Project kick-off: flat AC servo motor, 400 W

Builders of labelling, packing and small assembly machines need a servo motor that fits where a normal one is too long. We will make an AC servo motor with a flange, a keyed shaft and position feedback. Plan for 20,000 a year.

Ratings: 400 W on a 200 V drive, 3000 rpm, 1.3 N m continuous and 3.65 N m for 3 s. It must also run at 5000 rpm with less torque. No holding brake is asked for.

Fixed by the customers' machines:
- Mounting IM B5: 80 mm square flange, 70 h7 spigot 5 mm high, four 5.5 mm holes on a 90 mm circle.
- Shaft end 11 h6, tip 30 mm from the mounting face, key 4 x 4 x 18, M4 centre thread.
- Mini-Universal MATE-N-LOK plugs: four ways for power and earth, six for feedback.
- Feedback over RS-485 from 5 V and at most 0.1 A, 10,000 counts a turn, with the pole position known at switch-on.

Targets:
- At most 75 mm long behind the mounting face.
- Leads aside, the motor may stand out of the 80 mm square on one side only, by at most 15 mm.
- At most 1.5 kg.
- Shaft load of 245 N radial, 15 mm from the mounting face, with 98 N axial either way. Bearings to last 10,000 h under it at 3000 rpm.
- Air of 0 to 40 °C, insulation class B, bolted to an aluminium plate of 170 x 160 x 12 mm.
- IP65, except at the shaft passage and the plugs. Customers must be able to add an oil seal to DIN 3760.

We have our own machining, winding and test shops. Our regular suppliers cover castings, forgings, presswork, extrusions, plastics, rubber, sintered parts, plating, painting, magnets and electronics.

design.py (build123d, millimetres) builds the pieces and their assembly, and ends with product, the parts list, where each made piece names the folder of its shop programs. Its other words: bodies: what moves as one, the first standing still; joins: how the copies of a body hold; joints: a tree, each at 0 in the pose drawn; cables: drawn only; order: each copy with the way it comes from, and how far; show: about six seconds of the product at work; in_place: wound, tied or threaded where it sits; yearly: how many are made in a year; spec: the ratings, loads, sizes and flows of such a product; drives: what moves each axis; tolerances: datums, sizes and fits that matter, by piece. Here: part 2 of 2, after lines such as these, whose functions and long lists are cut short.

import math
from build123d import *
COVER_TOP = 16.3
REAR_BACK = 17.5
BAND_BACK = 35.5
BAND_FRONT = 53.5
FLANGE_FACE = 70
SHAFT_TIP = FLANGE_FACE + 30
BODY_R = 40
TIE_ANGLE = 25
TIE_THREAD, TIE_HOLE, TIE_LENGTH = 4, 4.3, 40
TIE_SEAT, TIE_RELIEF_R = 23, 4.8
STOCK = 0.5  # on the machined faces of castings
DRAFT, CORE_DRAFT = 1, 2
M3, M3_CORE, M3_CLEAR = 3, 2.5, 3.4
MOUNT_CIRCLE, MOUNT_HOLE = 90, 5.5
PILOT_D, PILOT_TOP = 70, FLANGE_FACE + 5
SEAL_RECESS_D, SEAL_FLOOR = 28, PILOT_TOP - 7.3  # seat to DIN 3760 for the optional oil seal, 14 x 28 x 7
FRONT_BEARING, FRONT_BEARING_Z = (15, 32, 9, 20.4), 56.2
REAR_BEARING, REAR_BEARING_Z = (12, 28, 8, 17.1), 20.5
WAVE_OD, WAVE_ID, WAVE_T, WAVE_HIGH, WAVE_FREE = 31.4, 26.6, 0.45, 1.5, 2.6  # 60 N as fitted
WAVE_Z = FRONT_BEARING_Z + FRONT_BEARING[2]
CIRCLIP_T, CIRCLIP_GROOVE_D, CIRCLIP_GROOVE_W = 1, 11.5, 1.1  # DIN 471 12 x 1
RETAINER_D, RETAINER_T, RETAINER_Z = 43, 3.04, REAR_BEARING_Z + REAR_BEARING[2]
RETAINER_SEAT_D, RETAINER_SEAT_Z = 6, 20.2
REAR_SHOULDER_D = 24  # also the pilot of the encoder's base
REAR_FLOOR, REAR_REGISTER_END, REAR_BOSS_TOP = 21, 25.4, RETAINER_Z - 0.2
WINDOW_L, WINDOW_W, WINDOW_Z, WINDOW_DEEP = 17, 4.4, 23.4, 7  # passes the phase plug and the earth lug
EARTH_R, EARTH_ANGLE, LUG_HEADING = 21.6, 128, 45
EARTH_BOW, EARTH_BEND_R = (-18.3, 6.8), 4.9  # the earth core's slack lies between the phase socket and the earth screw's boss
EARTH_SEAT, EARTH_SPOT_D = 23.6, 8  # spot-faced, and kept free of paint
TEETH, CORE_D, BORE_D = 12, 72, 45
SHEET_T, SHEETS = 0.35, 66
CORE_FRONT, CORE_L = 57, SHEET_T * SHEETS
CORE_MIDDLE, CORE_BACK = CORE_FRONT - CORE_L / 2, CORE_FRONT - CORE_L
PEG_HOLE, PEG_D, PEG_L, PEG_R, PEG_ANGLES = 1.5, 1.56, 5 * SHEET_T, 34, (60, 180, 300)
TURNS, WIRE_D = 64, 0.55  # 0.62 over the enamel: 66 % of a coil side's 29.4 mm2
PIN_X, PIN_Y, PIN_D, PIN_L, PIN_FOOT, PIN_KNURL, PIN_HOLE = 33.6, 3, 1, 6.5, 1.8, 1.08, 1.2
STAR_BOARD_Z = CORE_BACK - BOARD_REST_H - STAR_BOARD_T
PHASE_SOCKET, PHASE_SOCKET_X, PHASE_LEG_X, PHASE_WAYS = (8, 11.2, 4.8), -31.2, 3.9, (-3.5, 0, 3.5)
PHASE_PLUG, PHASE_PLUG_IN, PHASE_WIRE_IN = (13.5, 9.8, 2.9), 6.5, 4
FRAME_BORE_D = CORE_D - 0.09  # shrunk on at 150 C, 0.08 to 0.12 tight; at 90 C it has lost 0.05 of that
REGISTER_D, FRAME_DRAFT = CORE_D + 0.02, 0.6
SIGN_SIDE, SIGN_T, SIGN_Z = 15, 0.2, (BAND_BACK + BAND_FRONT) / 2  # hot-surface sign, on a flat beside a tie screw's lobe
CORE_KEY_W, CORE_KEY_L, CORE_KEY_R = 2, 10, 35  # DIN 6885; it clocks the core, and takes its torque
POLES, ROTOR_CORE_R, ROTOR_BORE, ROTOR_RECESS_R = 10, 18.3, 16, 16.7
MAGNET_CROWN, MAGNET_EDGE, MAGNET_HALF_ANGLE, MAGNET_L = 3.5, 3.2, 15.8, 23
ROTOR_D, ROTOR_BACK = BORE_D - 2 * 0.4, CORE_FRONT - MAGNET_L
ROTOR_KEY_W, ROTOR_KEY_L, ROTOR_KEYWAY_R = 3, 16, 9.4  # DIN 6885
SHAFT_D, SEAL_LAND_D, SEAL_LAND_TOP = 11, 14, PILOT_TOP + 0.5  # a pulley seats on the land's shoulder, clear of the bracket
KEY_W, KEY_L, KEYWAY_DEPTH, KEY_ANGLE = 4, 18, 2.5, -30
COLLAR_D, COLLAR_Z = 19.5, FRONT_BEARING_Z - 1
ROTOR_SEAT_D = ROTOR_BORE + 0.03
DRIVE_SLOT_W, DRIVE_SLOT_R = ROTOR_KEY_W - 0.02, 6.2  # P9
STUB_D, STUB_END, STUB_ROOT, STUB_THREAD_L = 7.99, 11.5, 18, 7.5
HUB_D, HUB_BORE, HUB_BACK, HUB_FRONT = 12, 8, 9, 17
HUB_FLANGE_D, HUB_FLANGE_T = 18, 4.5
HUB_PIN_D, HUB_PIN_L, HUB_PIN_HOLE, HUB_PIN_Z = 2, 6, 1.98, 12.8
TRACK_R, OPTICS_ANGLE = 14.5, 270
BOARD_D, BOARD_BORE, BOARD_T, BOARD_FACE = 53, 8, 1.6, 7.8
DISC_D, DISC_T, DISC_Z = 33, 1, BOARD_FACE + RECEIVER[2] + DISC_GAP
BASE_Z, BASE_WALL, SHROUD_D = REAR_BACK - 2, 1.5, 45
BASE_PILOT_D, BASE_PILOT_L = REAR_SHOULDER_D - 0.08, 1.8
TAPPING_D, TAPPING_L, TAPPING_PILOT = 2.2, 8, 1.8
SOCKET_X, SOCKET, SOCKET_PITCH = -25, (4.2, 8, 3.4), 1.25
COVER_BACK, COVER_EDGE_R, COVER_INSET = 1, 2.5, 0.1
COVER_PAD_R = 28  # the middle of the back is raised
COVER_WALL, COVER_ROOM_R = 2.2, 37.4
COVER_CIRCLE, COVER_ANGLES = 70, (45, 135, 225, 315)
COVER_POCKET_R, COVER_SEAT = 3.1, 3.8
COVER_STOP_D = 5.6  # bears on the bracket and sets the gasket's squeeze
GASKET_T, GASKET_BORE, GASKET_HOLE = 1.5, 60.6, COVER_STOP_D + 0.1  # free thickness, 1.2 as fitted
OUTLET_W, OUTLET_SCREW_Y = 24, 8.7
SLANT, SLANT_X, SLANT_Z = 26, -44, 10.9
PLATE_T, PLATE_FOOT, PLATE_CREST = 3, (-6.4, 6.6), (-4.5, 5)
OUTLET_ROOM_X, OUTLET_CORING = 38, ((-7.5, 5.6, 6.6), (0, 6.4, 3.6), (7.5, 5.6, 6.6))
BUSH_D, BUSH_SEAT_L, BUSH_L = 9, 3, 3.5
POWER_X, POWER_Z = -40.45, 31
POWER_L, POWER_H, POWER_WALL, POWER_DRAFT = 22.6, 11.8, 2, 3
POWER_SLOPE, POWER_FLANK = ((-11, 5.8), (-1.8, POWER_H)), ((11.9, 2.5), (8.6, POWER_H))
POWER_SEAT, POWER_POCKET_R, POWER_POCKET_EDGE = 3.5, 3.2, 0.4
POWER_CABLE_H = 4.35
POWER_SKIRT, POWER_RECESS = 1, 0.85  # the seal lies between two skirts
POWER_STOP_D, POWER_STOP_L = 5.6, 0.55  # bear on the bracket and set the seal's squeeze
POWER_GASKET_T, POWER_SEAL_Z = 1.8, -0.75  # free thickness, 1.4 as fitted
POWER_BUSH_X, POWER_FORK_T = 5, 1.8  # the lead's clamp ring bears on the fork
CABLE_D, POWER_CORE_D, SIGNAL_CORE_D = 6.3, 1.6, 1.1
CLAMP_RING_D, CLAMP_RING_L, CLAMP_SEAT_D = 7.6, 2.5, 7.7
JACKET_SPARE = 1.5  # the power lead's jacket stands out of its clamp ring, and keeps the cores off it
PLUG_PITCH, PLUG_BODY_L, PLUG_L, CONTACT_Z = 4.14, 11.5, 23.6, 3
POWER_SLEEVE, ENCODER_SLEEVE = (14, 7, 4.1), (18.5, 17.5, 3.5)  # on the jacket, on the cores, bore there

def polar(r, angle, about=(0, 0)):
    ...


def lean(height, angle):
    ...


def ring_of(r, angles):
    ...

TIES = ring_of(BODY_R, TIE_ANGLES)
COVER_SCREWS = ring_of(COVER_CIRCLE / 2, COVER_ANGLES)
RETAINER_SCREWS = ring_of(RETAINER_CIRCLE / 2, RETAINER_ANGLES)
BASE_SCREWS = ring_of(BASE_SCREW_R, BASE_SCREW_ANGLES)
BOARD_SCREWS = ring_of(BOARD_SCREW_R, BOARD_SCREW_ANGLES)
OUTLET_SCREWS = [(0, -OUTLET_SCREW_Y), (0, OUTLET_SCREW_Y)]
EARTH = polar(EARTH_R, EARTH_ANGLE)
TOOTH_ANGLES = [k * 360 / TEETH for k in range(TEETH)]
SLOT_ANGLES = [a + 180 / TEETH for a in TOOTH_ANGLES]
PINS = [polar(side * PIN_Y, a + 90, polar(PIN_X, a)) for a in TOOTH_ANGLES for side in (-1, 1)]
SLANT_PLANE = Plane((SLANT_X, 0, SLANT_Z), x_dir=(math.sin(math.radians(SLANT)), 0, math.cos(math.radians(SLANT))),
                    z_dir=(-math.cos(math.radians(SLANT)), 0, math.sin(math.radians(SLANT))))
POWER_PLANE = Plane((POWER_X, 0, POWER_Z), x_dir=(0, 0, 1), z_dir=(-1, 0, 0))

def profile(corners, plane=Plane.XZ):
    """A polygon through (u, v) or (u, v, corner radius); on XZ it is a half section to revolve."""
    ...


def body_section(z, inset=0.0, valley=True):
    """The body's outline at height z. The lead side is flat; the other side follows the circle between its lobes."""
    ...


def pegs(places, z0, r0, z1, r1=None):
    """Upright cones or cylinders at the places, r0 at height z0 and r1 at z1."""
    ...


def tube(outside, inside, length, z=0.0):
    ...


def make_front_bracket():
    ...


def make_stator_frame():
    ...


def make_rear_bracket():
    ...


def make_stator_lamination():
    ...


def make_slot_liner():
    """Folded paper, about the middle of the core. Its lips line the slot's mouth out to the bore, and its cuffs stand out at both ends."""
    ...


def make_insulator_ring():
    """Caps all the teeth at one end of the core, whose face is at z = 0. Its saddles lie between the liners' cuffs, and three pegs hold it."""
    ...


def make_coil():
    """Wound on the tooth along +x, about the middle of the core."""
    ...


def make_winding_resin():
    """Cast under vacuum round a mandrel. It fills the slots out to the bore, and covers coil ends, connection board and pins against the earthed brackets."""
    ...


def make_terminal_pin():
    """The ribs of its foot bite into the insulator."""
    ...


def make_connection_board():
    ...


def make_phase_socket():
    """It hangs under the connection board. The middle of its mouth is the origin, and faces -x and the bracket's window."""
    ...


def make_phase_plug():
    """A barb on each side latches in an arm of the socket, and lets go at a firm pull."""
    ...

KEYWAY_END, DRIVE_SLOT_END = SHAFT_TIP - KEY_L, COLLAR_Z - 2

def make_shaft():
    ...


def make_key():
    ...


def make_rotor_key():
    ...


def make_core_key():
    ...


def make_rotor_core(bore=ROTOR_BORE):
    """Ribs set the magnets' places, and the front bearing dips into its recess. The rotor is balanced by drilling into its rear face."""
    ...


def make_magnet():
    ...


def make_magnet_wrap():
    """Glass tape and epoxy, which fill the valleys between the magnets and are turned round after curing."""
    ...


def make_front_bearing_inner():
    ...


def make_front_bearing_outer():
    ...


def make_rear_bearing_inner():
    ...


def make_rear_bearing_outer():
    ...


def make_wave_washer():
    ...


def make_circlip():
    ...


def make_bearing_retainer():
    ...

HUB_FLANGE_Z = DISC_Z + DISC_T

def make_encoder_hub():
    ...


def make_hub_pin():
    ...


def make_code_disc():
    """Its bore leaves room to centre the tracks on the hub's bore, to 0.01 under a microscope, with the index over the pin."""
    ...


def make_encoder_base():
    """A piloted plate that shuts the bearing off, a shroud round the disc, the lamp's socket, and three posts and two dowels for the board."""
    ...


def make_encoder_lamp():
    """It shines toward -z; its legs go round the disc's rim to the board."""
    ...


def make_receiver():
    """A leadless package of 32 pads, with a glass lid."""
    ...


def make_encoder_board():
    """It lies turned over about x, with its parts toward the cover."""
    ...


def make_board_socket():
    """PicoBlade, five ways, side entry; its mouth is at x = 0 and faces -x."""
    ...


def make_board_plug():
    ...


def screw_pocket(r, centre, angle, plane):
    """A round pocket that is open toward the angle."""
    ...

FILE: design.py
def cover_moulding():
    floor = COVER_BACK + COVER_WALL
    room = COVER_ROOM_R - lean(COVER_TOP - floor, DRAFT)
    foot = SLANT_PLANE.from_local_coords((PLATE_FOOT[0], 0, 0))
    with BuildPart() as part:
        extrude(body_section(COVER_TOP, COVER_INSET, valley=False), amount=COVER_BACK - COVER_TOP, taper=DRAFT)
        fillet(part.edges().group_by(Axis.Z)[0], COVER_EDGE_R)
        add(pegs([(0, 0)], 0, COVER_PAD_R, COVER_BACK, COVER_PAD_R + 2))
        # The slanted seat of the encoder outlet
        with BuildPart():
            with BuildSketch(Plane.XY.offset(COVER_TOP)):
                with Locations((SLANT_X + 2, 0)):
                    Rectangle(12, OUTLET_W)
            extrude(amount=COVER_BACK - COVER_TOP, taper=DRAFT)
            split(bisect_by=SLANT_PLANE, keep=Keep.BOTTOM)
            split(bisect_by=Plane(foot, z_dir=(-math.cos(math.radians(28)), 0, -math.sin(math.radians(28)))), keep=Keep.BOTTOM)
        # The room, less the walls round the screws
        with BuildPart(mode=Mode.SUBTRACT):
            revolve(profile([(0, COVER_WALL), (COVER_PAD_R - 1, COVER_WALL), (COVER_PAD_R + 1, floor), (room, floor, 1), (COVER_ROOM_R, COVER_TOP), (0, COVER_TOP)]), Axis.Z)
            with BuildSketch(Plane.XY.offset(COVER_TOP)):
                RectangleRounded(OUTLET_ROOM_X, OUTLET_W, 1.2, align=(Align.MAX, Align.CENTER))
            extrude(amount=floor - COVER_TOP, taper=DRAFT)
            add(pegs(TIES, 0, TIE_RELIEF_R + 1.9, COVER_TOP, TIE_RELIEF_R + 1.6), mode=Mode.SUBTRACT)
            add(pegs(COVER_SCREWS, 0, COVER_POCKET_R + 1.9, COVER_SEAT + COVER_WALL, COVER_POCKET_R + 1.7), mode=Mode.SUBTRACT)
            add(pegs(COVER_SCREWS, 0, 3.8, COVER_TOP, 3.5), mode=Mode.SUBTRACT)
        with BuildPart(mode=Mode.SUBTRACT):
            add(pegs(TIES, floor, TIE_RELIEF_R - 0.3, COVER_TOP, TIE_RELIEF_R))
            extrude(body_section(COVER_TOP, COVER_WALL, valley=False), amount=-COVER_TOP, taper=DRAFT, mode=Mode.INTERSECT)
        # The outlet's seat is cored out from the back
        for y, wide, deep in OUTLET_CORING:
            with BuildSketch():
                with Locations((SLANT_X + 2.4, y)):
                    RectangleRounded(3.6, wide, 1.2)
            extrude(amount=deep, taper=CORE_DRAFT, mode=Mode.SUBTRACT)
        add(pegs(COVER_SCREWS, COVER_TOP, COVER_STOP_D / 2, REAR_BACK, COVER_STOP_D / 2 - 0.05))
        for centre, angle in zip(COVER_SCREWS, COVER_ANGLES):
            extrude(screw_pocket(COVER_POCKET_R + 0.1, centre, angle, Plane.XY), amount=COVER_SEAT, taper=1.5, mode=Mode.SUBTRACT)
        add(pegs(COVER_SCREWS, COVER_SEAT, M3_CLEAR / 2 - 0.05, REAR_BACK, M3_CLEAR / 2 + 0.1), mode=Mode.SUBTRACT)
    return part.part


# Diameter and depth of the seats for grommet and clamp ring, of the way in, and of the screws' pilot holes
OUTLET_BORES = [(BUSH_D, BUSH_SEAT_L), (CLAMP_SEAT_D, BUSH_SEAT_L + CLAMP_RING_L), (CABLE_D, 9.5)]
OUTLET_PILOT = (TAPPING_PILOT, TAPPING_L - PLATE_T + 0.5)


def make_encoder_cover():
    with BuildPart() as part:
        add(cover_moulding())
        for places, bores in (([(0, 0)], OUTLET_BORES), (OUTLET_SCREWS, [OUTLET_PILOT])):
            for d, depth in bores:
                with BuildSketch(SLANT_PLANE):
                    with Locations(places):
                        Circle(d / 2)
                extrude(amount=-depth, mode=Mode.SUBTRACT)
    return part.part


def make_cover_gasket():
    with BuildPart() as part:
        extrude(body_section(0, COVER_INSET + 0.15, valley=False), amount=GASKET_T)
        add(pegs([(0, 0)], 0, GASKET_BORE / 2, GASKET_T) + pegs(COVER_SCREWS, 0, GASKET_HOLE / 2, GASKET_T), mode=Mode.SUBTRACT)
    return part.part


def make_encoder_outlet():
    """The plate that squeezes the encoder lead's grommet. x runs up the slant."""
    with BuildPart() as part:
        for z, (low, high), width in ((0, PLATE_FOOT, OUTLET_W), (PLATE_T, PLATE_CREST, OUTLET_W - 0.4)):
            with BuildSketch(Plane.XY.offset(z)):
                with Locations(((low + high) / 2, 0)):
                    RectangleRounded(high - low, width, 0.8)
        loft(ruled=True)
        fillet(part.edges().group_by(Axis.Z)[-1], 0.5)
        add(pegs([(0, 0)], 0, CABLE_D / 2 + 0.1, PLATE_T, CABLE_D / 2 + 0.3), mode=Mode.SUBTRACT)
        add(pegs(OUTLET_SCREWS, 0, TAPPING_D / 2 + 0.1, PLATE_T, TAPPING_D / 2 + 0.15), mode=Mode.SUBTRACT)
    return part.part


def make_encoder_grommet():
    return tube(BUSH_D, CABLE_D, BUSH_L)


def make_cable_clamp_ring():
    return tube(CLAMP_RING_D, CABLE_D, CLAMP_RING_L)


def power_block(inset):
    """The power outlet's outside, or with an inset its inside. x runs toward the flange."""
    ((x0, h0), (x1, h1)), ((y0, g0), (y1, g1)) = POWER_SLOPE, POWER_FLANK
    slopes = [((x0, 0, h0), (h0 - h1, 0, x1 - x0)), *[((0, hand * y0, g0), (0, hand * (g1 - g0), y0 - y1)) for hand in (1, -1)]]
    with BuildPart() as block:
        with BuildSketch():
            Rectangle(POWER_L - 2 * inset, OUTLET_W - 2 * inset)
        extrude(amount=POWER_H - inset, taper=POWER_DRAFT)
        for point, normal in slopes:
            split(bisect_by=Plane(point, z_dir=normal).offset(-inset), keep=Keep.BOTTOM)
        fillet([e for e in block.edges() if e.center().Z > 0.1], 0.8 if inset else 1.6)
    return block.part


def cable_slot(r, x=POWER_L / 2 - POWER_WALL - 1):
    """A notch for the lead, in the power outlet's end wall or its fork."""
    with BuildSketch(Plane.YZ.offset(x)) as slot:
        with Locations((0, POWER_CABLE_H)):
            Circle(r)
        Polygon((-r - 0.15, 0), (r + 0.15, 0), (r, POWER_CABLE_H), (-r, POWER_CABLE_H), align=None)
    return slot.sketch


POWER_FORK_X = POWER_BUSH_X - POWER_FORK_T
POWER_RING_X = POWER_FORK_X - CLAMP_RING_L


def make_power_outlet():
    ceiling = POWER_H - POWER_WALL
    with BuildPart() as part:
        add(power_block(0))
        outside = part.faces()
        for centre, angle in zip(OUTLET_SCREWS, (-90, 90)):
            extrude(screw_pocket(POWER_POCKET_R + 0.1, centre, angle, Plane.XY.offset(POWER_H)), amount=POWER_SEAT - POWER_H, taper=CORE_DRAFT, mode=Mode.SUBTRACT)
        fillet([e for e in part.edges(Select.NEW) if min(side.distance_to(e @ 0.5) for side in outside) < 0.01], POWER_POCKET_EDGE)
        with BuildPart(mode=Mode.SUBTRACT):
            add(power_block(POWER_WALL))
            for centre, angle in zip(OUTLET_SCREWS, (-90, 90)):
                extrude(screw_pocket(POWER_POCKET_R + 1.55, centre, angle, Plane.XY.offset(ceiling)), amount=-ceiling, taper=CORE_DRAFT, mode=Mode.SUBTRACT)
            with BuildSketch(Plane.XY.offset(ceiling)):
                with Locations((POWER_FORK_X + POWER_FORK_T / 2, 0)):
                    Rectangle(POWER_FORK_T, OUTLET_W)
            extrude(amount=-ceiling, taper=CORE_DRAFT, mode=Mode.SUBTRACT)
        extrude(cable_slot(CABLE_D / 2 + 0.1, POWER_FORK_X - 0.1), amount=POWER_FORK_T + 0.2, mode=Mode.SUBTRACT)
        extrude(cable_slot(CABLE_D / 2 + 0.6), amount=POWER_WALL + 2, mode=Mode.SUBTRACT)
        Box(2 * POWER_L, OUTLET_W - 2 * POWER_SKIRT, 2 * POWER_RECESS, mode=Mode.SUBTRACT)
        add(pegs(OUTLET_SCREWS, -POWER_STOP_L, POWER_STOP_D / 2, POWER_RECESS, POWER_STOP_D / 2 + 0.05))
        add(pegs(OUTLET_SCREWS, -POWER_STOP_L, M3_CLEAR / 2 + 0.1, POWER_SEAT, M3_CLEAR / 2 - 0.05), mode=Mode.SUBTRACT)
    return part.part


def make_power_grommet():
    """A flat seal under the outlet, and a block that the outlet presses round the jacket. The clamp ring slides to its seat along a channel"""
    window = WINDOW_Z - POWER_Z
    with BuildPart() as part:
        with BuildSketch(Plane.XY.offset(POWER_SEAL_Z)):
            RectangleRounded(POWER_L + 0.2, OUTLET_W - 2 * POWER_SKIRT - 0.3, 1.5)
            with Locations(OUTLET_SCREWS):
                Circle(POWER_STOP_D / 2 + 0.1, mode=Mode.SUBTRACT)
            with Locations((window + 0.3, 0)):
                RectangleRounded(WINDOW_W, WINDOW_L - 0.6, 1.5, mode=Mode.SUBTRACT)
        extrude(amount=POWER_GASKET_T)
        with BuildPart():
            add(power_block(POWER_WALL - 0.4))
            split(bisect_by=Plane((POWER_BUSH_X - 0.3, 0, 0), z_dir=(1, 0, -lean(1, CORE_DRAFT))))
        extrude(cable_slot(CABLE_D / 2 + 0.7), amount=POWER_WALL + 0.5)
        for x, d, length in ((POWER_RING_X, CABLE_D, POWER_L), (window, CLAMP_SEAT_D, POWER_FORK_X - window)):
            with BuildSketch(Plane.YZ.offset(x)):
                with Locations((0, POWER_CABLE_H)):
                    Circle(d / 2)
            extrude(amount=length, mode=Mode.SUBTRACT)
    return part.part


# ======== Plugs and other bought parts

def plug_ways(columns):
    return [((i - (columns - 1) / 2) * PLUG_PITCH, (j - 0.5) * PLUG_PITCH) for j in range(2) for i in range(columns)]


def plug(columns):
    """The wires enter at z = 0, where two lips give the fingers a grip; the latch lies on the +y side."""
    wide, high = columns * PLUG_PITCH + 1.5, 2 * PLUG_PITCH + 1.5
    with BuildPart() as part:
        with BuildSketch():
            RectangleRounded(wide, high, 0.5)
        extrude(amount=PLUG_BODY_L)
        with BuildSketch():
            RectangleRounded(wide + 1.6, high, 0.5)
        extrude(amount=1.2)
        with BuildSketch(Plane.XY.offset(PLUG_BODY_L)):
            with Locations(plug_ways(columns)[1:]):
                RectangleRounded(3.6, 3.6, 0.5)
            with Locations(plug_ways(columns)[0]):
                Circle(1.8)
        extrude(amount=PLUG_L - PLUG_BODY_L)
        latch = [(0, 8), (1.4, 8), (1.8, 2), (3, 2), (2.6, 17), (1.2, 21), (0.4, 18.5), (1.4, 18.5), (1.4, 10.5), (0, 10.5)]
        extrude(profile([(high / 2 + y, z) for y, z in latch], Plane.YZ), amount=1.8, both=True)
        # A guard rib either side of the latch
        for x in (-3.4, 3.4):
            extrude(profile([(high / 2 + y, z) for y, z in ((0, 0), (1.2, 0), (2.2, 2), (2.2, PLUG_BODY_L), (0, PLUG_BODY_L))], Plane.YZ.offset(x)), amount=0.4, both=True)
        add(pegs(plug_ways(columns), 0, 1.45, 9) + pegs(plug_ways(columns), 9, 1, 11) + pegs(plug_ways(columns), 11, 1.4, PLUG_L), mode=Mode.SUBTRACT)
    return part.part


def make_power_plug():
    return plug(2)


def make_encoder_plug():
    return plug(3)


def make_plug_contact():
    """Crimp barrel, stop collar, latching lance and pin."""
    with BuildPart() as part:
        revolve(profile([(0, CONTACT_Z + 2), (0.85, CONTACT_Z + 2), (0.85, CONTACT_Z), (1.15, CONTACT_Z), (1.15, 8), (1.35, 8), (1.35, 9), (0.95, 9), (0.95, 11),
                         (1.35, 11), (0.6, 14), (0.6, 21.5), (0.2, 22.5), (0, 22.5)]), Axis.Z)
    return part.part


def sleeve(on_jacket, on_cores, bore):
    wall, end = 0.45, on_jacket + on_cores
    inside = [(CABLE_D / 2, 0), (CABLE_D / 2, on_jacket), (bore / 2, on_jacket + 1.5), (bore / 2, end)]
    with BuildPart() as part:
        revolve(profile([*inside, (bore / 2 + wall, end), (bore / 2 + wall, on_jacket + 1.8, 1), (CABLE_D / 2 + wall, on_jacket + 0.3, 1), (CABLE_D / 2 + wall, 0)]), Axis.Z)
    return part.part


def make_power_sleeve():
    return sleeve(*POWER_SLEEVE)


def make_encoder_sleeve():
    return sleeve(*ENCODER_SLEEVE)


def make_wire_marker():
    return tube(2.6, POWER_CORE_D, 5, -2.5)


def make_heat_sign():
    """A triangle that points to the flange."""
    tip, half = SIGN_SIDE * math.sqrt(3) / 4, SIGN_SIDE / 2
    with BuildPart() as part:
        extrude(profile([(-tip, 0, 1), (tip, -half, 1), (tip, half, 1)], Plane.XY), amount=SIGN_T)
    return part.part


LUG_T, LUG_BARREL, LUG_BARREL_D = 0.8, (5, 10), 3.2


def make_earth_lug():
    with BuildPart() as part:
        with BuildSketch():
            Circle(2.8)
            Rectangle(LUG_BARREL[0] + 1, 2.6, align=(Align.MIN, Align.CENTER))
            Circle(1.6, mode=Mode.SUBTRACT)
        extrude(amount=LUG_T)
        with BuildSketch(Plane.YZ.offset(LUG_BARREL[0])):
            with Locations((0, LUG_BARREL_D / 2)):
                Circle(LUG_BARREL_D / 2)
                Circle(POWER_CORE_D / 2, mode=Mode.SUBTRACT)
        extrude(amount=LUG_BARREL[1] - LUG_BARREL[0])
    return part.part


WASHER_T, EARTH_WASHER_T, EARTH_SPRING_T = 1.2, 0.4, 0.8


def make_earth_washer():
    """DIN 6797 A, pressed flat."""
    with BuildPart() as part:
        add(tube(6, 3.2, EARTH_WASHER_T))
        with PolarLocations(3, 6):
            Box(1.4, 1.2, 2, mode=Mode.SUBTRACT)
    return part.part


def split_washer(outside, bore, thick):
    with BuildPart() as part:
        add(tube(outside, bore, thick))
        Box(outside, 0.4, 2 * thick + 1, align=(Align.MIN, Align.CENTER, Align.CENTER), mode=Mode.SUBTRACT)
    return part.part


def make_spring_washer():
    """DIN 7980, pressed flat; the standard gives its bore 4.1 to 4.4."""
    return split_washer(7, 4.3, WASHER_T)


def make_earth_spring_washer():
    """DIN 127 B, pressed flat; the standard gives its bore 3.1 to 3.4."""
    return split_washer(6.2, 3.3, EARTH_SPRING_T)


def make_tie_screw():
    r, head = TIE_THREAD / 2, 4
    with BuildPart() as part:
        revolve(profile([(0, -TIE_LENGTH), (r - 0.45, -TIE_LENGTH), (r, 0.45 - TIE_LENGTH), (r, 0), (3.5, 0), (3.5, head - 0.4), (3.1, head), (0, head)]), Axis.Z)
        with BuildSketch(Plane.XY.offset(head)):
            RegularPolygon(1.5, 6, major_radius=False)
        extrude(amount=-2.2, mode=Mode.SUBTRACT)
    return part.part


def pan_screw(d, length, head_d, head_h, point):
    with BuildPart() as part:
        revolve(profile([(0, -length), (d / 2 - min(point, 0.4 * d), -length), (d / 2, point - length), (d / 2, 0), (head_d / 2, 0),
                         (head_d / 2, head_h, 0.55 * head_h), (0, head_h)]), Axis.Z)
        with BuildSketch(Plane.XY.offset(head_h)):
            Rectangle(0.5 * head_d, 0.13 * head_d)
            Rectangle(0.13 * head_d, 0.5 * head_d)
        extrude(amount=-0.55 * head_h, mode=Mode.SUBTRACT)
    return part.part


def m3_screw(length):
    return pan_screw(M3, length, 5.6, 2.4, 0.35)


def make_cover_screw():
    return m3_screw(18)


def make_retainer_screw():
    return m3_screw(12)


def make_short_screw():
    return m3_screw(8)


def make_tapping_screw():
    return pan_screw(TAPPING_D, TAPPING_L, 4.2, 1.8, 1.7)


# ======== Places

OVER, OUTWARD = Rot(X=180), Rot(Y=90)
ROTOR = Rot(Z=KEY_ANGLE)
OPTICS = Pos(*polar(TRACK_R, OPTICS_ANGLE)) * Rot(Z=OPTICS_ANGLE)
LUG_TOP = EARTH_SEAT + EARTH_WASHER_T + LUG_T
LUG_PLACE = Pos(*EARTH, LUG_TOP) * Rot(Z=LUG_HEADING) * OVER
PHASE_PLACE = Pos(PHASE_SOCKET_X, 0, WINDOW_Z)
SOCKET_PLACE = Pos(SOCKET_X, 0, BOARD_FACE - BOARD_T) * OVER
POWER_LEAD_PLANE = Plane(POWER_PLANE.from_local_coords((POWER_RING_X, 0, POWER_CABLE_H)))
POWER_SLEEVE_PLANE = Plane((49, 45, 88.5), x_dir=(20, 0, 3), z_dir=(3, 4, -20))
ENCODER_SLEEVE_PLANE = Plane((46.3, 0, 64), x_dir=(0, 1, 0), z_dir=(8.5, 0, -35))
POWER_PLUG_PLANE = Plane((42, 50, 39), x_dir=(2, 3, -2), z_dir=(-1, 0, -1))
ENCODER_PLUG_PLANE = Plane((59, 8, 20.8), x_dir=(13, -6, 15), z_dir=(6, 8, -2))
MARKER_PLANE = Plane((52.8, 50.5, 60.8), z_dir=(-1, 0, -6))
SIGN_PLACE = Rot(Z=-2 * TIE_ANGLE) * Pos(BODY_R - lean(BAND_FRONT + STOCK - SIGN_Z, FRAME_DRAFT), TIES[0][1] / 2, SIGN_Z) * Rot(Y=90 + FRAME_DRAFT)
MAGNET_PLACES = [ROTOR * Rot(Z=k * 360 / POLES) * Pos(0, 0, ROTOR_BACK) for k in range(POLES)]

if __name__ == "__main__":
    stator_sheet, insulator, coil = make_stator_lamination(), make_insulator_ring(), make_coil()
    liner, pin, magnet, contact = make_slot_liner(), make_terminal_pin(), make_magnet(), make_plug_contact()
    tie_screw, spring_washer, clamp_ring = make_tie_screw(), make_spring_washer(), make_cable_clamp_ring()
    cover_screw, retainer_screw, short_screw, tapping_screw = make_cover_screw(), make_retainer_screw(), make_short_screw(), make_tapping_screw()
    assembly = Compound(children=[
        Location() * make_rear_bracket(),  # Rear bracket-1
        Location() * make_stator_frame(),  # Stator frame-1
        Location() * make_front_bracket(),  # Front bracket-1
        *[Pos(*p, TIE_SEAT) * OVER * spring_washer for p in TIES],  # Spring washer
        *[Pos(*p, TIE_SEAT - WASHER_T) * OVER * tie_screw for p in TIES],  # Tie screw
        *[Pos(0, 0, CORE_BACK + k * SHEET_T) * stator_sheet for k in range(SHEETS)],  # Stator lamination
        Pos(CORE_KEY_R, 0, CORE_MIDDLE) * OUTWARD * make_core_key(),  # Core key-1
        *[Rot(Z=a) * Pos(0, 0, CORE_MIDDLE) * liner for a in SLOT_ANGLES],  # Slot liner
        *[end * insulator for end in (Pos(0, 0, CORE_BACK) * OVER, Pos(0, 0, CORE_FRONT))],  # Insulator ring
        *[Pos(*p, CORE_BACK - PIN_FOOT) * pin for p in PINS],  # Terminal pin
        *[Rot(Z=a) * Pos(0, 0, CORE_MIDDLE) * coil for a in TOOTH_ANGLES],  # Stator coil
        Pos(0, 0, STAR_BOARD_Z) * make_connection_board(),  # Connection board-1
        PHASE_PLACE * make_phase_socket(),  # Phase socket-1
        PHASE_PLACE * make_phase_plug(),  # Phase plug-1
        Location() * make_winding_resin(),  # Winding resin-1
        Pos(*EARTH, EARTH_SEAT) * make_earth_washer(),  # Earth lock washer-1
        LUG_PLACE * make_earth_lug(),  # Earth lug-1
        Pos(*EARTH, LUG_TOP) * make_earth_spring_washer(),  # Earth spring washer-1
        Pos(*EARTH, LUG_TOP + EARTH_SPRING_T) * short_screw,  # Earth screw-1
        ROTOR * make_shaft(),  # Shaft-1
        ROTOR * Pos(SHAFT_D / 2 - KEYWAY_DEPTH, 0, KEYWAY_END + KEY_L / 2) * OUTWARD * make_key(),  # Key-1
        ROTOR * Pos(DRIVE_SLOT_R, 0, DRIVE_SLOT_END - ROTOR_KEY_L / 2) * OUTWARD * make_rotor_key(),  # Rotor key-1
        ROTOR * make_rotor_core(),  # Rotor core-1
        *[place * magnet for place in MAGNET_PLACES],  # Rotor magnet
        ROTOR * Pos(0, 0, ROTOR_BACK) * make_magnet_wrap(),  # Magnet wrap-1
        Pos(0, 0, FRONT_BEARING_Z) * make_front_bearing_inner(),  # Front bearing inner-1
        Pos(0, 0, FRONT_BEARING_Z) * make_front_bearing_outer(),  # Front bearing outer-1
        Pos(0, 0, WAVE_Z) * make_wave_washer(),  # Wave washer-1
        Pos(0, 0, REAR_BEARING_Z) * make_rear_bearing_inner(),  # Rear bearing inner-1
        Pos(0, 0, REAR_BEARING_Z) * make_rear_bearing_outer(),  # Rear bearing outer-1
        Pos(0, 0, REAR_BEARING_Z - CIRCLIP_T) * make_circlip(),  # Circlip-1
        Pos(0, 0, RETAINER_Z) * make_bearing_retainer(),  # Bearing retainer-1
        *[Pos(*p, RETAINER_SEAT_Z) * OVER * retainer_screw for p in RETAINER_SCREWS],  # Retainer screw, thread lock
        Location() * make_encoder_base(),  # Encoder base-1
        *[Pos(*p, BASE_Z) * OVER * short_screw for p in BASE_SCREWS],  # Base screw, thread lock
        Pos(0, 0, BASE_Z) * OPTICS * make_encoder_lamp(),  # Encoder lamp-1
        ROTOR * make_encoder_hub(),  # Encoder hub-1
        ROTOR * Pos(HUB_FLANGE_D / 2 - HUB_PIN_L, 0, HUB_PIN_Z) * OUTWARD * make_hub_pin(),  # Hub pin-1
        Pos(0, 0, DISC_Z) * make_code_disc(),  # Code disc-1
        Pos(0, 0, HUB_BACK) * OVER * short_screw,  # Hub screw, thread lock-1
        Pos(0, 0, BOARD_FACE) * OVER * make_encoder_board(),  # Encoder board-1
        Pos(0, 0, BOARD_FACE) * OPTICS * make_receiver(),  # Encoder receiver-1
        SOCKET_PLACE * make_board_socket(),  # Board socket-1
        SOCKET_PLACE * make_board_plug(),  # Board plug-1
        *[Pos(*p, BOARD_FACE - BOARD_T) * OVER * tapping_screw for p in BOARD_SCREWS],  # Board screw
        Pos(0, 0, REAR_BACK - GASKET_T) * make_cover_gasket(),  # Cover gasket-1
        Location() * make_encoder_cover(),  # Encoder cover-1
        *[Pos(*p, COVER_SEAT) * OVER * cover_screw for p in COVER_SCREWS],  # Cover screw, thread lock
        SLANT_PLANE.location * Pos(0, 0, -BUSH_SEAT_L - 0.25) * make_encoder_grommet(),  # Encoder grommet-1
        SLANT_PLANE.location * make_encoder_outlet(),  # Encoder outlet-1

        *[SLANT_PLANE.location * Pos(*p, PLATE_T) * tapping_screw for p in OUTLET_SCREWS],  # Encoder outlet screw
        POWER_PLANE.location * make_power_grommet(),  # Power grommet-1
        POWER_PLANE.location * make_power_outlet(),  # Power outlet-1
        *[POWER_PLANE.location * Pos(*p, POWER_SEAT) * short_screw for p in OUTLET_SCREWS],  # Power outlet screw, thread lock
        *[place * clamp_ring for place in (POWER_LEAD_PLANE.location, SLANT_PLANE.location * Pos(0, 0, -BUSH_SEAT_L - CLAMP_RING_L))],  # Cable clamp ring
        POWER_SLEEVE_PLANE.location * make_power_sleeve(),  # Power lead sleeve-1
        ENCODER_SLEEVE_PLANE.location * make_encoder_sleeve(),  # Encoder lead sleeve-1
        MARKER_PLANE.location * make_wire_marker(),  # Wire marker-1
        SIGN_PLACE * make_heat_sign(),  # Heat sign-1
        POWER_PLUG_PLANE.location * make_power_plug(),  # Power plug-1
        ENCODER_PLUG_PLANE.location * make_encoder_plug(),  # Encoder plug-1
        *[POWER_PLUG_PLANE.location * Pos(*p) * contact for p in plug_ways(2)],  # Power plug contact
        *[ENCODER_PLUG_PLANE.location * Pos(*p) * contact for k, p in enumerate(plug_ways(3)) if k != 3],  # Encoder plug contact
    ])


# ======== Wiring

def lead(d, finish, *stations):
    """A cable on the fixed body through points, or pairs of point and direction."""
    points = [Vector(s[0] if len(s) == 2 else s) for s in stations]
    ways = [Vector(s[1]) if len(s) == 2 else (p - points[k - 1]).normalized() + (points[k + 1] - p).normalized()
            for k, (s, p) in enumerate(zip(stations, points))]
    neat = lambda v: [round(c, 2) for c in v]
    return {"d": d, "finish": finish, "through": [["stator", neat(p), neat(w.normalized())] for p, w in zip(points, ways)]}


def on(plane, x, y, z, way=1):
    return plane.from_local_coords((x, y, z)), plane.z_dir * way


def in_sleeve(plane, size, at):
    """A core's two stations from the jacket's end to the sleeve's mouth."""
    return on(plane, *at, size[0] - 1), on(plane, *at, size[0] + size[1])


def into_plug(plane, way):
    return on(plane, *way, 0), on(plane, *way, CONTACT_Z + 2)


POWER_COLOURS = ("red plastic", "white plastic", "black plastic", "green plastic")
SIGNAL_COLOURS = ("white plastic", "black plastic", "light blue plastic", "purple plastic", "dark grey plastic")
POWER_LAY = [(0.82, -0.82), (-0.82, -0.82), (-0.82, 0.82), (0.82, 0.82)]
SIGNAL_LAY = ring_of(1, (18, 90, 162, 234, 306))
LUG_PLANE = Plane(LUG_PLACE)
PHASE_TAIL_X = PHASE_SOCKET_X + PHASE_PLUG_IN - PHASE_PLUG[0]


def power_core(k, *rest):
    """From the jacket's end in the outlet, through the bracket's window."""
    x, y = POWER_LAY[k]
    return lead(POWER_CORE_D, POWER_COLOURS[k], on(POWER_LEAD_PLANE, -x, y, -JACKET_SPARE, -1), *rest)


def earth_core():
    """Its bow lets the phase plug draw back while the stator comes down, and makes it the last core that a pull reaches"""
    (x, y), r, (root, mouth) = EARTH_BOW, EARTH_BEND_R, LUG_BARREL
    lug = lambda along, across: LUG_PLANE.from_local_coords((along, across, LUG_BARREL_D / 2))
    bow = [((x - r, y, WINDOW_Z), (1, 0, 0)), ((x, y + r, WINDOW_Z), (0, 1, 0)), ((x, EARTH[1] + r, WINDOW_Z), (0, 1, 0))]
    turn = [(lug(mouth, -2 * r), LUG_PLANE.x_dir), (lug(mouth + r, -r), LUG_PLANE.y_dir)]
    return power_core(3, ((-38, 6.3, WINDOW_Z), (6, 1, 0)), *bow, *turn, (lug(mouth, 0), -LUG_PLANE.x_dir), (lug(root, 0), -LUG_PLANE.x_dir))


def signal_core(k, lay):
    """From the jacket's end round a loop, which lets the cover lift off far enough to pull the plug."""
    r, y, plug, bend = 28.6 + k * SIGNAL_CORE_D, (k - 2) * SOCKET_PITCH, 4.5, 3.4 + k * SIGNAL_CORE_D
    return lead(SIGNAL_CORE_D, SIGNAL_COLOURS[k], on(SLANT_PLANE, *SIGNAL_LAY[lay], -BUSH_SEAT_L - CLAMP_RING_L, -1),
                ((*polar(r, 194), 12.2), (0.3, -1, 0.25)), ((*polar(r, 202), 8.6), (-0.1, 0, -1)), ((SOCKET_X - 1.5 - bend, y - bend, plug), (0, 1, 0)),
                ((SOCKET_X - 1.5, y, plug), (1, 0, 0)))


# Motor: U, V, W from the drive's inverter, 200 V class, 2.5 A rated and 7.1 A peak, on 0.5 mm2 cores for 105 C; power plug ways 1 to 3
#   to the phase plug, whose socket on the connection board feeds the twelve coils in star. Way 4 is the earth, on its own screw in the rear bracket.
# Encoder: 5 V, 0.1 A from the drive, 0 V, the RS-485 pair and the shield; five of the encoder plug's six ways to the board's socket.
#   The board feeds lamp and receiver. There is no brake, fan or stop button: the machine's stop circuit cuts the drive,
#   which also holds the fuses and limits the current.
# Each core is one insulated wire from plug to terminal, and is drawn only where it is out of its jacket
CABLES = [
    lead(CABLE_D, "black rubber", on(POWER_LEAD_PLANE, 0, 0, -JACKET_SPARE), on(POWER_LEAD_PLANE, 0, 0, 12.5), (-44.7, 0, 60), (-43, -0.5, 73), (-37.5, -0.5, 86),
         (-29.5, 1, 98), (-19, 5, 107.5), (-6, 11, 115.5), (12.5, 20, 119.5), (26, 28, 116.3), (37, 35, 109), (45, 41, 98.5),
         on(POWER_SLEEVE_PLANE, 0, 0, 0), on(POWER_SLEEVE_PLANE, 0, 0, POWER_SLEEVE[0] - 1)),
    *[power_core(k, *[((x, y, WINDOW_Z), (1, 0, 0)) for x in (PHASE_TAIL_X, PHASE_TAIL_X + PHASE_WIRE_IN)]) for k, y in enumerate(PHASE_WAYS)],
    earth_core(),
    *[lead(POWER_CORE_D, colour, *in_sleeve(POWER_SLEEVE_PLANE, POWER_SLEEVE, POWER_LAY[k]), *bow, *into_plug(POWER_PLUG_PLANE, plug_ways(2)[way]))
      for k, (colour, way, bow) in enumerate(zip(POWER_COLOURS, (0, 1, 2, 3), ([(51.3, 47, 61), (49.3, 46.5, 51)], [on(MARKER_PLANE, 0, 0, -2.5), on(MARKER_PLANE, 0, 0, 2.5)],
                                                                                [(49.8, 47.5, 61), (46, 48.5, 51)], [(49.3, 50, 61), (44.5, 51, 50)])))],
    lead(CABLE_D, "black rubber", on(SLANT_PLANE, 0, 0, -BUSH_SEAT_L - CLAMP_RING_L), on(SLANT_PLANE, 0, 0, PLATE_T), (-53, 0, 17.8), (-57.3, 1, 26),
         (-59.5, 3, 37), (-56.8, 6, 55), (-50.5, 8, 68.5), (-41.5, 9, 80.5), (-27, 10, 93.7), (-14, 10, 101.3), (2.5, 9, 105.2), (17, 7, 102.5),
         (30.5, 5, 93.5), (40.5, 2, 79), on(ENCODER_SLEEVE_PLANE, 0, 0, 0), on(ENCODER_SLEEVE_PLANE, 0, 0, ENCODER_SLEEVE[0] - 1)),
    *[signal_core(k, lay) for k, lay in enumerate((1, 2, 0, 3, 4))],
    *[lead(SIGNAL_CORE_D, colour, *in_sleeve(ENCODER_SLEEVE_PLANE, ENCODER_SLEEVE, SIGNAL_LAY[lay]), *into_plug(ENCODER_PLUG_PLANE, plug_ways(3)[way]))
      for colour, lay, way in zip(SIGNAL_COLOURS, (0, 1, 3, 2, 4), (1, 2, 4, 5, 0))],
]


# ======== Product

def copies(name, count, first=1):
    return [f"{name}-{k}" for k in range(first, first + count)]


def sheets_within(low, high):
    return [f"Stator lamination-{k + 1}" for k in range(SHEETS) if low + SHEET_T < CORE_BACK + k * SHEET_T < high - 2 * SHEET_T]


def put(names, way, travel):
    return {"put": [names] if isinstance(names, str) else names, "from": list(way), "travel": travel}


def made(folder, material, finish, **more):
    return {"folder": folder, "material": material, "finish": finish, **more}


def bought(name, material, finish, grams, **more):
    return {"bought": name, "material": material, "finish": finish, "grams": grams, **more}


def fit(d, z, size, position=0.02, **more):
    return {"at": [0, -d / 2, z], "size": size, "position": position, **more}


def level(r, z, place):
    return {"at": [0, -r, z], "place": place}


def tie_holes(z):
    return [{"at": [*p, z], "position": 0.1} for p in TIES]


def drawing(datums, *features):
    return {"general": "ISO 2768-mK", "datums": [[0, -r, z] for r, z in datums], "features": list(features)}


PRELOAD_BAND = 0.05  # on the faces that set the wave washer's height
K5 = [0, 0.008]  # k5 is +0.001 to +0.009 on both bearing seats
LAND_H11 = [-0.11, 0]  # the seal's land, hardened to at least 45 HRC and plunge-ground
UP, DOWN, LEFT = (0, 0, 1), (0, 0, -1), (-1, 0, 0)
OUT = [round(c, 3) for c in SLANT_PLANE.z_dir]
CREAM = "#e6e3d6 paint"
KEYWARD = [round(c, 3) for c in (*polar(1, KEY_ANGLE), 0)]
STATOR_SHEETS = copies("Stator lamination", SHEETS)
PEGGED = round(PEG_L / SHEET_T)
INSULATORS, COILS, TERMINALS = copies("Insulator ring", 2), copies("Stator coil", TEETH), copies("Terminal pin", 2 * TEETH)
LINERS, MAGNETS = copies("Slot liner", TEETH), copies("Rotor magnet", POLES)
POWER_CONTACTS, ENCODER_CONTACTS = copies("Power plug contact", 4), copies("Encoder plug contact", 5)
CONTACT = bought("Mini-Universal MATE-N-LOK crimp pin contact, 9.5 A", "brass C260", "tin", 0.2)

product = {
    "name": "Flat AC servo motor, 80 mm flange, 400 W",
    "yearly": 20000,
    "pieces": {
        "Front bracket": made("front_bracket", "aluminium A380", CREAM),
        "Stator frame": made("stator_frame", "aluminium A380", CREAM),
        "Rear bracket": made("rear_bracket", "aluminium A380", CREAM),
        "Power outlet": made("power_outlet", "PBT-GF30 V0", "#e9e7de plastic"),
        "Stator lamination": made("stator_lamination", "electrical steel M270-35A", "grey steel"),
        "Rotor core": made("rotor_core", "sintered steel", "grey steel"),
        "Insulator ring": made("insulator_ring", "PPS-GF40", "#c9b48a plastic"),
        "Connection board": made("connection_board", "FR4", "green"),
        "Shaft": made("shaft", "steel C45", "steel"),
        "Bearing retainer": made("bearing_retainer", "steel DC01", "zinc steel"),
        "Encoder hub": made("encoder_hub", "brass C360", "brass"),
        "Encoder base": made("encoder_base", "PBT-GF30 V0", "black plastic"),
        "Encoder board": made("encoder_board", "FR4", "green"),
        "Encoder cover": made("encoder_cover", "PBT-GF30 V0", "#2b2d31 plastic"),
        "Encoder outlet": made("encoder_outlet", "PBT-GF30 V0", "#2b2d31 plastic"),
        "Cover gasket": made("cover_gasket", "rubber NBR", "#c5c9d2 rubber"),
        "Encoder grommet": made("encoder_grommet", "rubber NBR", "black rubber"),
        "Power grommet": made("power_grommet", "rubber NBR", "#c5c9d2 rubber"),
        "Cable clamp ring": bought("copper crimp ring, cable clamp for a 6.3 mm jacket", "copper", "tin", 0.3),
        "Stator coil": bought(f"enamelled copper winding wire {WIRE_D} mm, grade 2, class F, {TURNS} turns", "copper", "copper", 10.7),
        "Slot liner": bought("aramid slot insulation paper 0.25, class H, cut and folded", "aramid paper", "#e9dfc4 plastic", 0.2),
        "Winding resin": bought("filled epoxy casting resin, class F", "epoxy resin", "clear amber", 32.7),
        "Terminal pin": bought(f"tinned brass terminal pin {PIN_D} x {PIN_L}, knurled foot", "brass C260", "tin", 0.05),
        "Rotor magnet": bought(f"NdFeB arc magnet N48SH, R{ROTOR_CORE_R} x {MAGNET_CROWN} x {MAGNET_L}, nickel plated", "NdFeB", "nickel", 6.5),
        "Magnet wrap": bought("glass banding tape 0.08 mm in epoxy", "glass fibre and epoxy", "#d8d0a0 plastic", 2.6),
        "Key": bought("square-ended parallel key DIN6885 B 4 x 4 x 18, steel C45", "steel C45", "steel", 2.2),
        "Rotor key": bought("square-ended parallel key DIN6885 B 3 x 3 x 16, steel C45", "steel C45", "steel", 1.13),
        "Core key": bought("square-ended parallel key DIN6885 B 2 x 2 x 10, steel C45", "steel C45", "steel", 0.31),
        "Hub pin": {"bought": "ISO2338 2x6"},
        "Front bearing inner": {"bought": "BEARING 6002"},
        "Front bearing outer": {"bought": "BEARING 6002"},
        "Rear bearing inner": {"bought": "BEARING 6001"},
        "Rear bearing outer": {"bought": "BEARING 6001"},
        "Wave washer": bought(f"wave spring washer for bearing 6002, {WAVE_OD} x {WAVE_ID} x {WAVE_T}, {WAVE_FREE} mm free, 60 N at {WAVE_HIGH}",
                              "spring steel", "bright steel", 0.8, flexible=True),
        "Circlip": bought("shaft circlip DIN 471 12 x 1, groove 11.5 x 1.1", "spring steel", "blackened spring steel", 0.5),
        "Code disc": bought("glass code disc 33 x 12.1 x 1, 1250 lines, index and commutation tracks for 10 poles", "glass", "clear", 1.9),
        "Encoder lamp": bought("infrared encoder LED 850 nm, 20 mA, with collimating lens, 4 mm, 125 C", "epoxy", "clear", 0.1),
        "Encoder receiver": bought("phased-array opto encoder chip iC-PT3325H, optoQFN32 5 x 5, 5 V, 120 C, logic outputs A B Z U V W", "epoxy", "dark grey plastic", 0.1),
        "Phase socket": bought("low-profile board socket, side entry, keyed, 3 ways, 3.5 mm, 300 V, 8 A, 150 C", "PPS-GF40", "#f0ecd8 plastic", 0.5),
        "Phase plug": bought("latching plug with crimp contacts, keyed, 3 ways, 3.5 mm, 300 V, 8 A, 150 C", "PPS-GF40", "#f0ecd8 plastic", 0.7),
        "Board socket": bought("PicoBlade 53261-0571 board socket, 5 ways, 1.25 mm, 1 A", "PA6", "#f0ecd8 plastic", 0.2),
        "Board plug": bought("PicoBlade 51021-0500 plug with crimp contacts, 5 ways, 1 A", "PA6", "#f0ecd8 plastic", 0.1),
        "Power plug": bought("Mini-Universal MATE-N-LOK plug housing 172167-1, 4 ways, 600 V", "PA6", "#f4f2df plastic", 1.3),
        "Encoder plug": bought("Mini-Universal MATE-N-LOK plug housing 172168-1, 6 ways", "PA6", "#f4f2df plastic", 1.9),
        "Power plug contact": CONTACT,
        "Encoder plug contact": CONTACT,
        "Power lead sleeve": bought("heat-shrink sleeve 8 / 4 x 21", "polyolefin", "#303030 rubber", 0.3),
        "Encoder lead sleeve": bought("heat-shrink sleeve 8 / 4 x 36", "polyolefin", "#262626 rubber", 0.4),
        "Wire marker": bought("wire marker sleeve for 1.6 mm", "PVC", "#ffb800 plastic", 0.02),
        "Heat sign": bought(f"self-adhesive hot-surface sign ISO 7010-W017, {SIGN_SIDE} mm, 150 C", "polyester", "#ffb800 plastic", 0.03),
        "Earth lug": bought("crimp ring terminal M3, bare, 0.5-1.5 mm2", "copper", "tin", 0.4),
        "Earth lock washer": bought("toothed lock washer M3, DIN 6797 A, 3.2 x 6 x 0.4", "spring steel", "zinc steel", 0.05),
        "Earth spring washer": bought("spring lock washer M3, DIN 127 B, 3.1 x 6.2 x 0.8", "spring steel", "zinc steel", 0.1),
        "Spring washer": bought("spring lock washer M4, DIN 7980, square section, 4.1 x 7 x 1.2", "spring steel", "blackened steel", 0.2),
        "Tie screw": {"bought": "ISO4762 M4x40", "finish": "blackened steel"},
        "Cover screw, thread lock": {"bought": "ISO7045 M3x18"},
        "Retainer screw, thread lock": {"bought": "ISO7045 M3x12"},
        "Base screw, thread lock": {"bought": "ISO7045 M3x8"},
        "Hub screw, thread lock": {"bought": "ISO7045 M3x8"},
        "Power outlet screw, thread lock": {"bought": "ISO7045 M3x8", "finish": "#5a564e steel"},
        "Earth screw": {"bought": "ISO7045 M3x8"},
        "Board screw": {"bought": "TAPPING 2.2x8"},
        "Encoder outlet screw": {"bought": "TAPPING 2.2x8", "finish": "blackened steel"},
    },
    "bodies": {
        "stator": ["Rear bracket-1", "Stator frame-1", "Front bracket-1"],
        "rotor": ["Shaft-1", "Key-1", "Rotor key-1", "Rotor core-1", *MAGNETS, "Magnet wrap-1", "Front bearing inner-1", "Rear bearing inner-1",
                  "Circlip-1", "Encoder hub-1", "Hub pin-1", "Code disc-1", "Hub screw, thread lock-1"],
    },
    "joins": [
        *[[a, b, "weld"] for a, b in zip(STATOR_SHEETS, STATOR_SHEETS[1:])],
        *[[sheet, "Stator frame-1", "press"] for sheet in sheets_within(BAND_BACK, BAND_FRONT)],  # the frame is shrunk on
        *[[sheet, "Core key-1", "glue"] for sheet in sheets_within(CORE_MIDDLE - CORE_KEY_L / 2, CORE_MIDDLE + CORE_KEY_L / 2)],
        *[[ring, sheet, "press"] for ring, sheets in zip(INSULATORS, (STATOR_SHEETS[:PEGGED], STATOR_SHEETS[-PEGGED:])) for sheet in sheets],
        *[[coil, ring, "tie"] for coil in COILS for ring in INSULATORS],
        *[[terminal, other, how] for k, terminal in enumerate(TERMINALS)
          for other, how in ((INSULATORS[0], "press"), (COILS[k // 2], "solder"), ("Connection board-1", "solder"))],
        ["Phase socket-1", "Connection board-1", "solder"],
        ["Phase plug-1", "Phase socket-1", "snap"],
        *[[part, "Shaft-1", "press"] for part in ("Key-1", "Rotor key-1", "Rotor core-1", "Front bearing inner-1", "Rear bearing inner-1")],
        *[[magnet, other, "glue"] for magnet in MAGNETS for other in ("Rotor core-1", "Magnet wrap-1")],
        # The resin also bonds to core and pins
        *[["Winding resin-1", part, "glue"] for part in (*COILS, *LINERS, *INSULATORS, "Connection board-1", "Phase socket-1")],
        ["Circlip-1", "Shaft-1", "snap"],
        ["Hub pin-1", "Encoder hub-1", "press"],
        ["Code disc-1", "Encoder hub-1", "glue"],
        ["Encoder lamp-1", "Encoder base-1", "glue"],
        ["Encoder lamp-1", "Encoder board-1", "solder"],
        ["Encoder receiver-1", "Encoder board-1", "solder"],
        ["Heat sign-1", "Stator frame-1", "glue"],
        ["Board socket-1", "Encoder board-1", "solder"],
        ["Board plug-1", "Board socket-1", "press"],  # a friction lock, which a finger parts
        *[[contact, "Power plug-1", "snap"] for contact in POWER_CONTACTS],
        *[[contact, "Encoder plug-1", "snap"] for contact in ENCODER_CONTACTS],
        # Contacts, earth lug and clamp rings are crimped on the leads, the sleeves are shrunk on them,
        # and liquid sealant lies in the frame's two joints
    ],
    "joints": [{"name": "shaft", "type": "hinge", "on": "stator", "moves": "rotor", "at": [0, 0, FLANGE_FACE], "axis": [0, 0, 1]}],
    "drives": [{"joint": "shaft", "by": [STATOR_SHEETS[SHEETS // 2], "Magnet wrap-1"], "rated": 1.3, "peak": 3.65, "speed": 18000, "brake": False}],
    "cables": CABLES,
    "order": [
        # The pack leaves the die whole, stacked by its interlocks, is welded along its grooves, and is ground outside on a mandrel
        {"group": "core", "steps": [put(sheet, UP, 5) for sheet in STATOR_SHEETS]},
        {"group": "star board", "steps": [{"put": ["Connection board-1"]}, put("Phase socket-1", DOWN, 8)]},
        {"group": "wound stator", "steps": [
            {"put": ["@core"]},
            put("Core key-1", (1, 0, 0), 8),
            put("Stator frame-1", UP, 25),  # warm, down to a ring on the mandrel that holds the core
            put(LINERS, UP, 30),
            put(INSULATORS[0], DOWN, 15),
            put(INSULATORS[1], UP, 15),
            put(TERMINALS, DOWN, 10),
            {"put": COILS, "in_place": "wound"},
            put("@star board", DOWN, 10),
            {"put": ["Winding resin-1"], "in_place": "poured"}]},
        {"group": "rotor", "steps": [
            {"put": ["Shaft-1"]},
            put("Rotor key-1", KEYWARD, 8),
            put("Rotor core-1", DOWN, 50),
            *[put(magnet, Plane(place).x_dir, 10) for magnet, place in zip(MAGNETS, MAGNET_PLACES)],
            {"put": ["Magnet wrap-1"], "in_place": "wound"},
            put(["Front bearing inner-1", "Front bearing outer-1"], UP, 45)]},
        # The power lead is finished on the bench: the grommet is slid on, then clamp ring, earth lug and phase plug are crimped
        {"group": "power lead", "steps": [{"put": ["Power grommet-1"]}, {"put": ["Cable clamp ring-1"], "path": [[0, 0, -8], [-15, 0, 0]]}]},
        {"put": ["Rear bracket-1"]},
        put("Earth lock washer-1", UP, 20),
        put("Earth lug-1", UP, 20),  # it comes in through the window, where the phase plug waits; the rest of the lead stays outside
        put("Earth spring washer-1", UP, 20),
        put("Earth screw-1", UP, 25),
        put(["Rear bearing inner-1", "Rear bearing outer-1"], UP, 20),
        put("Bearing retainer-1", UP, 15),
        put(copies("Retainer screw, thread lock", 3), DOWN, 25),
        put("@rotor", UP, 30),  # pressed in, while a sleeve backs the bearing's inner ring
        put("Circlip-1", DOWN, 12),
        put("@wound stator", UP, 75),  # on a guide, against the magnets' pull
        {"group": "front", "steps": [{"put": ["Front bracket-1"]}, put("Wave washer-1", DOWN, 20)]},  # grease holds the washer in the bore
        put("@front", UP, 50),
        put(copies("Spring washer", 4), DOWN, 15),
        put(copies("Tie screw", 4), DOWN, 55),
        put("Phase plug-1", LEFT, 20),
        put("@power lead", LEFT, 15),
        put("Power outlet-1", LEFT, 20),
        put(copies("Power outlet screw, thread lock", 2), LEFT, 20),
        {"group": "lamp base", "steps": [{"put": ["Encoder base-1"]}, put("Encoder lamp-1", DOWN, 15)]},
        put("@lamp base", DOWN, 15),
        put(copies("Base screw, thread lock", 2), DOWN, 22),
        {"group": "disc", "steps": [{"put": ["Encoder hub-1"]}, put("Hub pin-1", KEYWARD, 8), put("Code disc-1", DOWN, 8)]},
        put("@disc", DOWN, 18),
        put("Hub screw, thread lock-1", DOWN, 18),
        {"group": "board", "steps": [{"put": ["Encoder board-1"]}, put("Encoder receiver-1", UP, 8), put("Board socket-1", DOWN, 8)]},
        put("@board", DOWN, 15),
        put(copies("Board screw", 3), DOWN, 15),
        put("Board plug-1", LEFT, 15),  # it is fitted to the encoder lead after that has been threaded through cover and gasket
        put("Cover gasket-1", DOWN, 20),
        put("Encoder cover-1", DOWN, 25),
        put(copies("Cover screw, thread lock", 4), DOWN, 30),
        put("Cable clamp ring-2", OUT, 15),
        put("Encoder grommet-1", OUT, 12),
        put("Encoder outlet-1", OUT, 12),
        put(copies("Encoder outlet screw", 2), OUT, 15),
        put("Key-1", KEYWARD, 8),
        put("Heat sign-1", Plane(SIGN_PLACE).z_dir, 15),
        put("Power lead sleeve-1", POWER_SLEEVE_PLANE.z_dir, 25),
        put("Encoder lead sleeve-1", ENCODER_SLEEVE_PLANE.z_dir, 20),
        put("Wire marker-1", MARKER_PLANE.z_dir, 15),
        *[step for name, contacts, plane in (("Power plug", POWER_CONTACTS, POWER_PLUG_PLANE), ("Encoder plug", ENCODER_CONTACTS, ENCODER_PLUG_PLANE))
          for step in ({"group": name, "steps": [{"put": [f"{name}-1"]}, put(contacts, -plane.z_dir, 26)]}, put(f"@{name}", (0, 1, 0), 30))],
    ],
    "show": [{"move": {"shaft": 90}, "seconds": 1}, {"move": {"shaft": -90}, "seconds": 1}, {"move": {"shaft": 1080}, "seconds": 2.5}, {"move": {"shaft": 0}, "seconds": 2}],
    "tolerances": {
        "Front bracket": drawing([(PILOT_D / 2 + 3, FLANGE_FACE), (PILOT_D / 2, FLANGE_FACE + 2)],
                                 fit(PILOT_D, FLANGE_FACE + 2, "h7", 0.03), fit(FRONT_BEARING[1], FRONT_BEARING_Z + 5, "H6", 0.03, ra=0.8),
                                 fit(REGISTER_D, BAND_FRONT + 2, "H6", 0.03), fit(SEAL_RECESS_D, SEAL_FLOOR + 2, "H8", 0.05), *tie_holes(BAND_FRONT + 2),
                                 level(BODY_R - 2, BAND_FRONT, PRELOAD_BAND), level(WAVE_OD / 2 - 1, WAVE_Z + WAVE_HIGH, PRELOAD_BAND)),
        "Stator frame": drawing([(BODY_R - 1, BAND_BACK), (FRAME_BORE_D / 2, CORE_MIDDLE)],
                                fit(FRAME_BORE_D, CORE_MIDDLE, [-0.02, 0]), *tie_holes(CORE_MIDDLE), level(BODY_R - 2, BAND_FRONT, PRELOAD_BAND)),
        "Stator lamination": drawing([(CORE_D / 2 - 2, 0), (BORE_D / 2, SHEET_T / 2)], {"at": [*polar(CORE_D / 2, 45), SHEET_T / 2], "size": "js6", "position": 0.02}),
        "Rear bracket": drawing([(BODY_R - 1, BAND_BACK), (REGISTER_D / 2, BAND_BACK - 1)],
                                fit(REGISTER_D, BAND_BACK - 1, "H6"), fit(REAR_BEARING[1], REAR_BEARING_Z + 4, "H6", ra=0.8),
                                fit(REAR_SHOULDER_D, REAR_BACK + 1, "H7"), *tie_holes(BAND_BACK - 2), level(REGISTER_D / 2 - 0.4, REAR_REGISTER_END, 0.05),
                                level(REAR_SHOULDER_D / 2 + 1, REAR_BEARING_Z, 0.03), level(BODY_R - 8, REAR_BACK, 0.03)),
        "Shaft": drawing([(REAR_BEARING[0] / 2 + 1, RETAINER_Z), (FRONT_BEARING[0] / 2, FRONT_BEARING_Z + 5)],
                         fit(SHAFT_D, SHAFT_TIP - 10, "h6", ra=0.8), fit(SEAL_LAND_D, FLANGE_FACE, LAND_H11, ra=0.4), fit(FRONT_BEARING[0], FRONT_BEARING_Z + 5, K5, 0.01, ra=0.4),
                         fit(REAR_BEARING[0], REAR_BEARING_Z + 4, K5, 0.01, ra=0.4), fit(ROTOR_SEAT_D, CORE_MIDDLE, "js6"),
                         fit(STUB_D, STUB_END + 3, "js5", 0.01), level(STUB_D / 2 - 1, STUB_END, 0.05), level(COLLAR_D / 2 - 1, FRONT_BEARING_Z, PRELOAD_BAND)),
        "Rotor core": drawing([(COLLAR_D / 2, COLLAR_Z), (ROTOR_BORE / 2, CORE_MIDDLE)], fit(ROTOR_BORE, CORE_MIDDLE, "H6", 0.04)),
        "Encoder hub": drawing([(HUB_FLANGE_D / 2 - 1, HUB_FLANGE_Z), (HUB_BORE / 2, STUB_END + 3)],
                               fit(HUB_BORE, STUB_END + 3, "H6"), fit(HUB_D, DISC_Z + DISC_T / 2, "h8"), level(HUB_BORE / 2 - 1, STUB_END, 0.03)),
        "Encoder base": {"datums": [[0, -SHROUD_D / 2, REAR_BACK], [0, -BASE_PILOT_D / 2, REAR_BACK + 1]],
                         "features": [level(SHROUD_D / 2 - BASE_WALL / 2, BOARD_FACE, 0.1)]},
    },
    "spec": {
        "grams": 1360,
        "size": [None, None, SHAFT_TIP],
        "volts": 200, "watts": 400, "rpm": 3000, "celsius": [0, 40], "ambient": 40,
        "ip": 65,
        "mates": [["Front bracket-1", f"PCD {MOUNT_CIRCLE}"]],
        "loads": [{"on": "Shaft-1", "newtons": 245, "way": [0, 1, 0], "at": [0, 0, FLANGE_FACE + 15]},
                  {"on": "Shaft-1", "newtons": 98, "way": [0, 0, -1], "at": [0, 0, SHAFT_TIP]},
                  {"joint": "shaft", "newton_metres": 3.65}],
    },
}
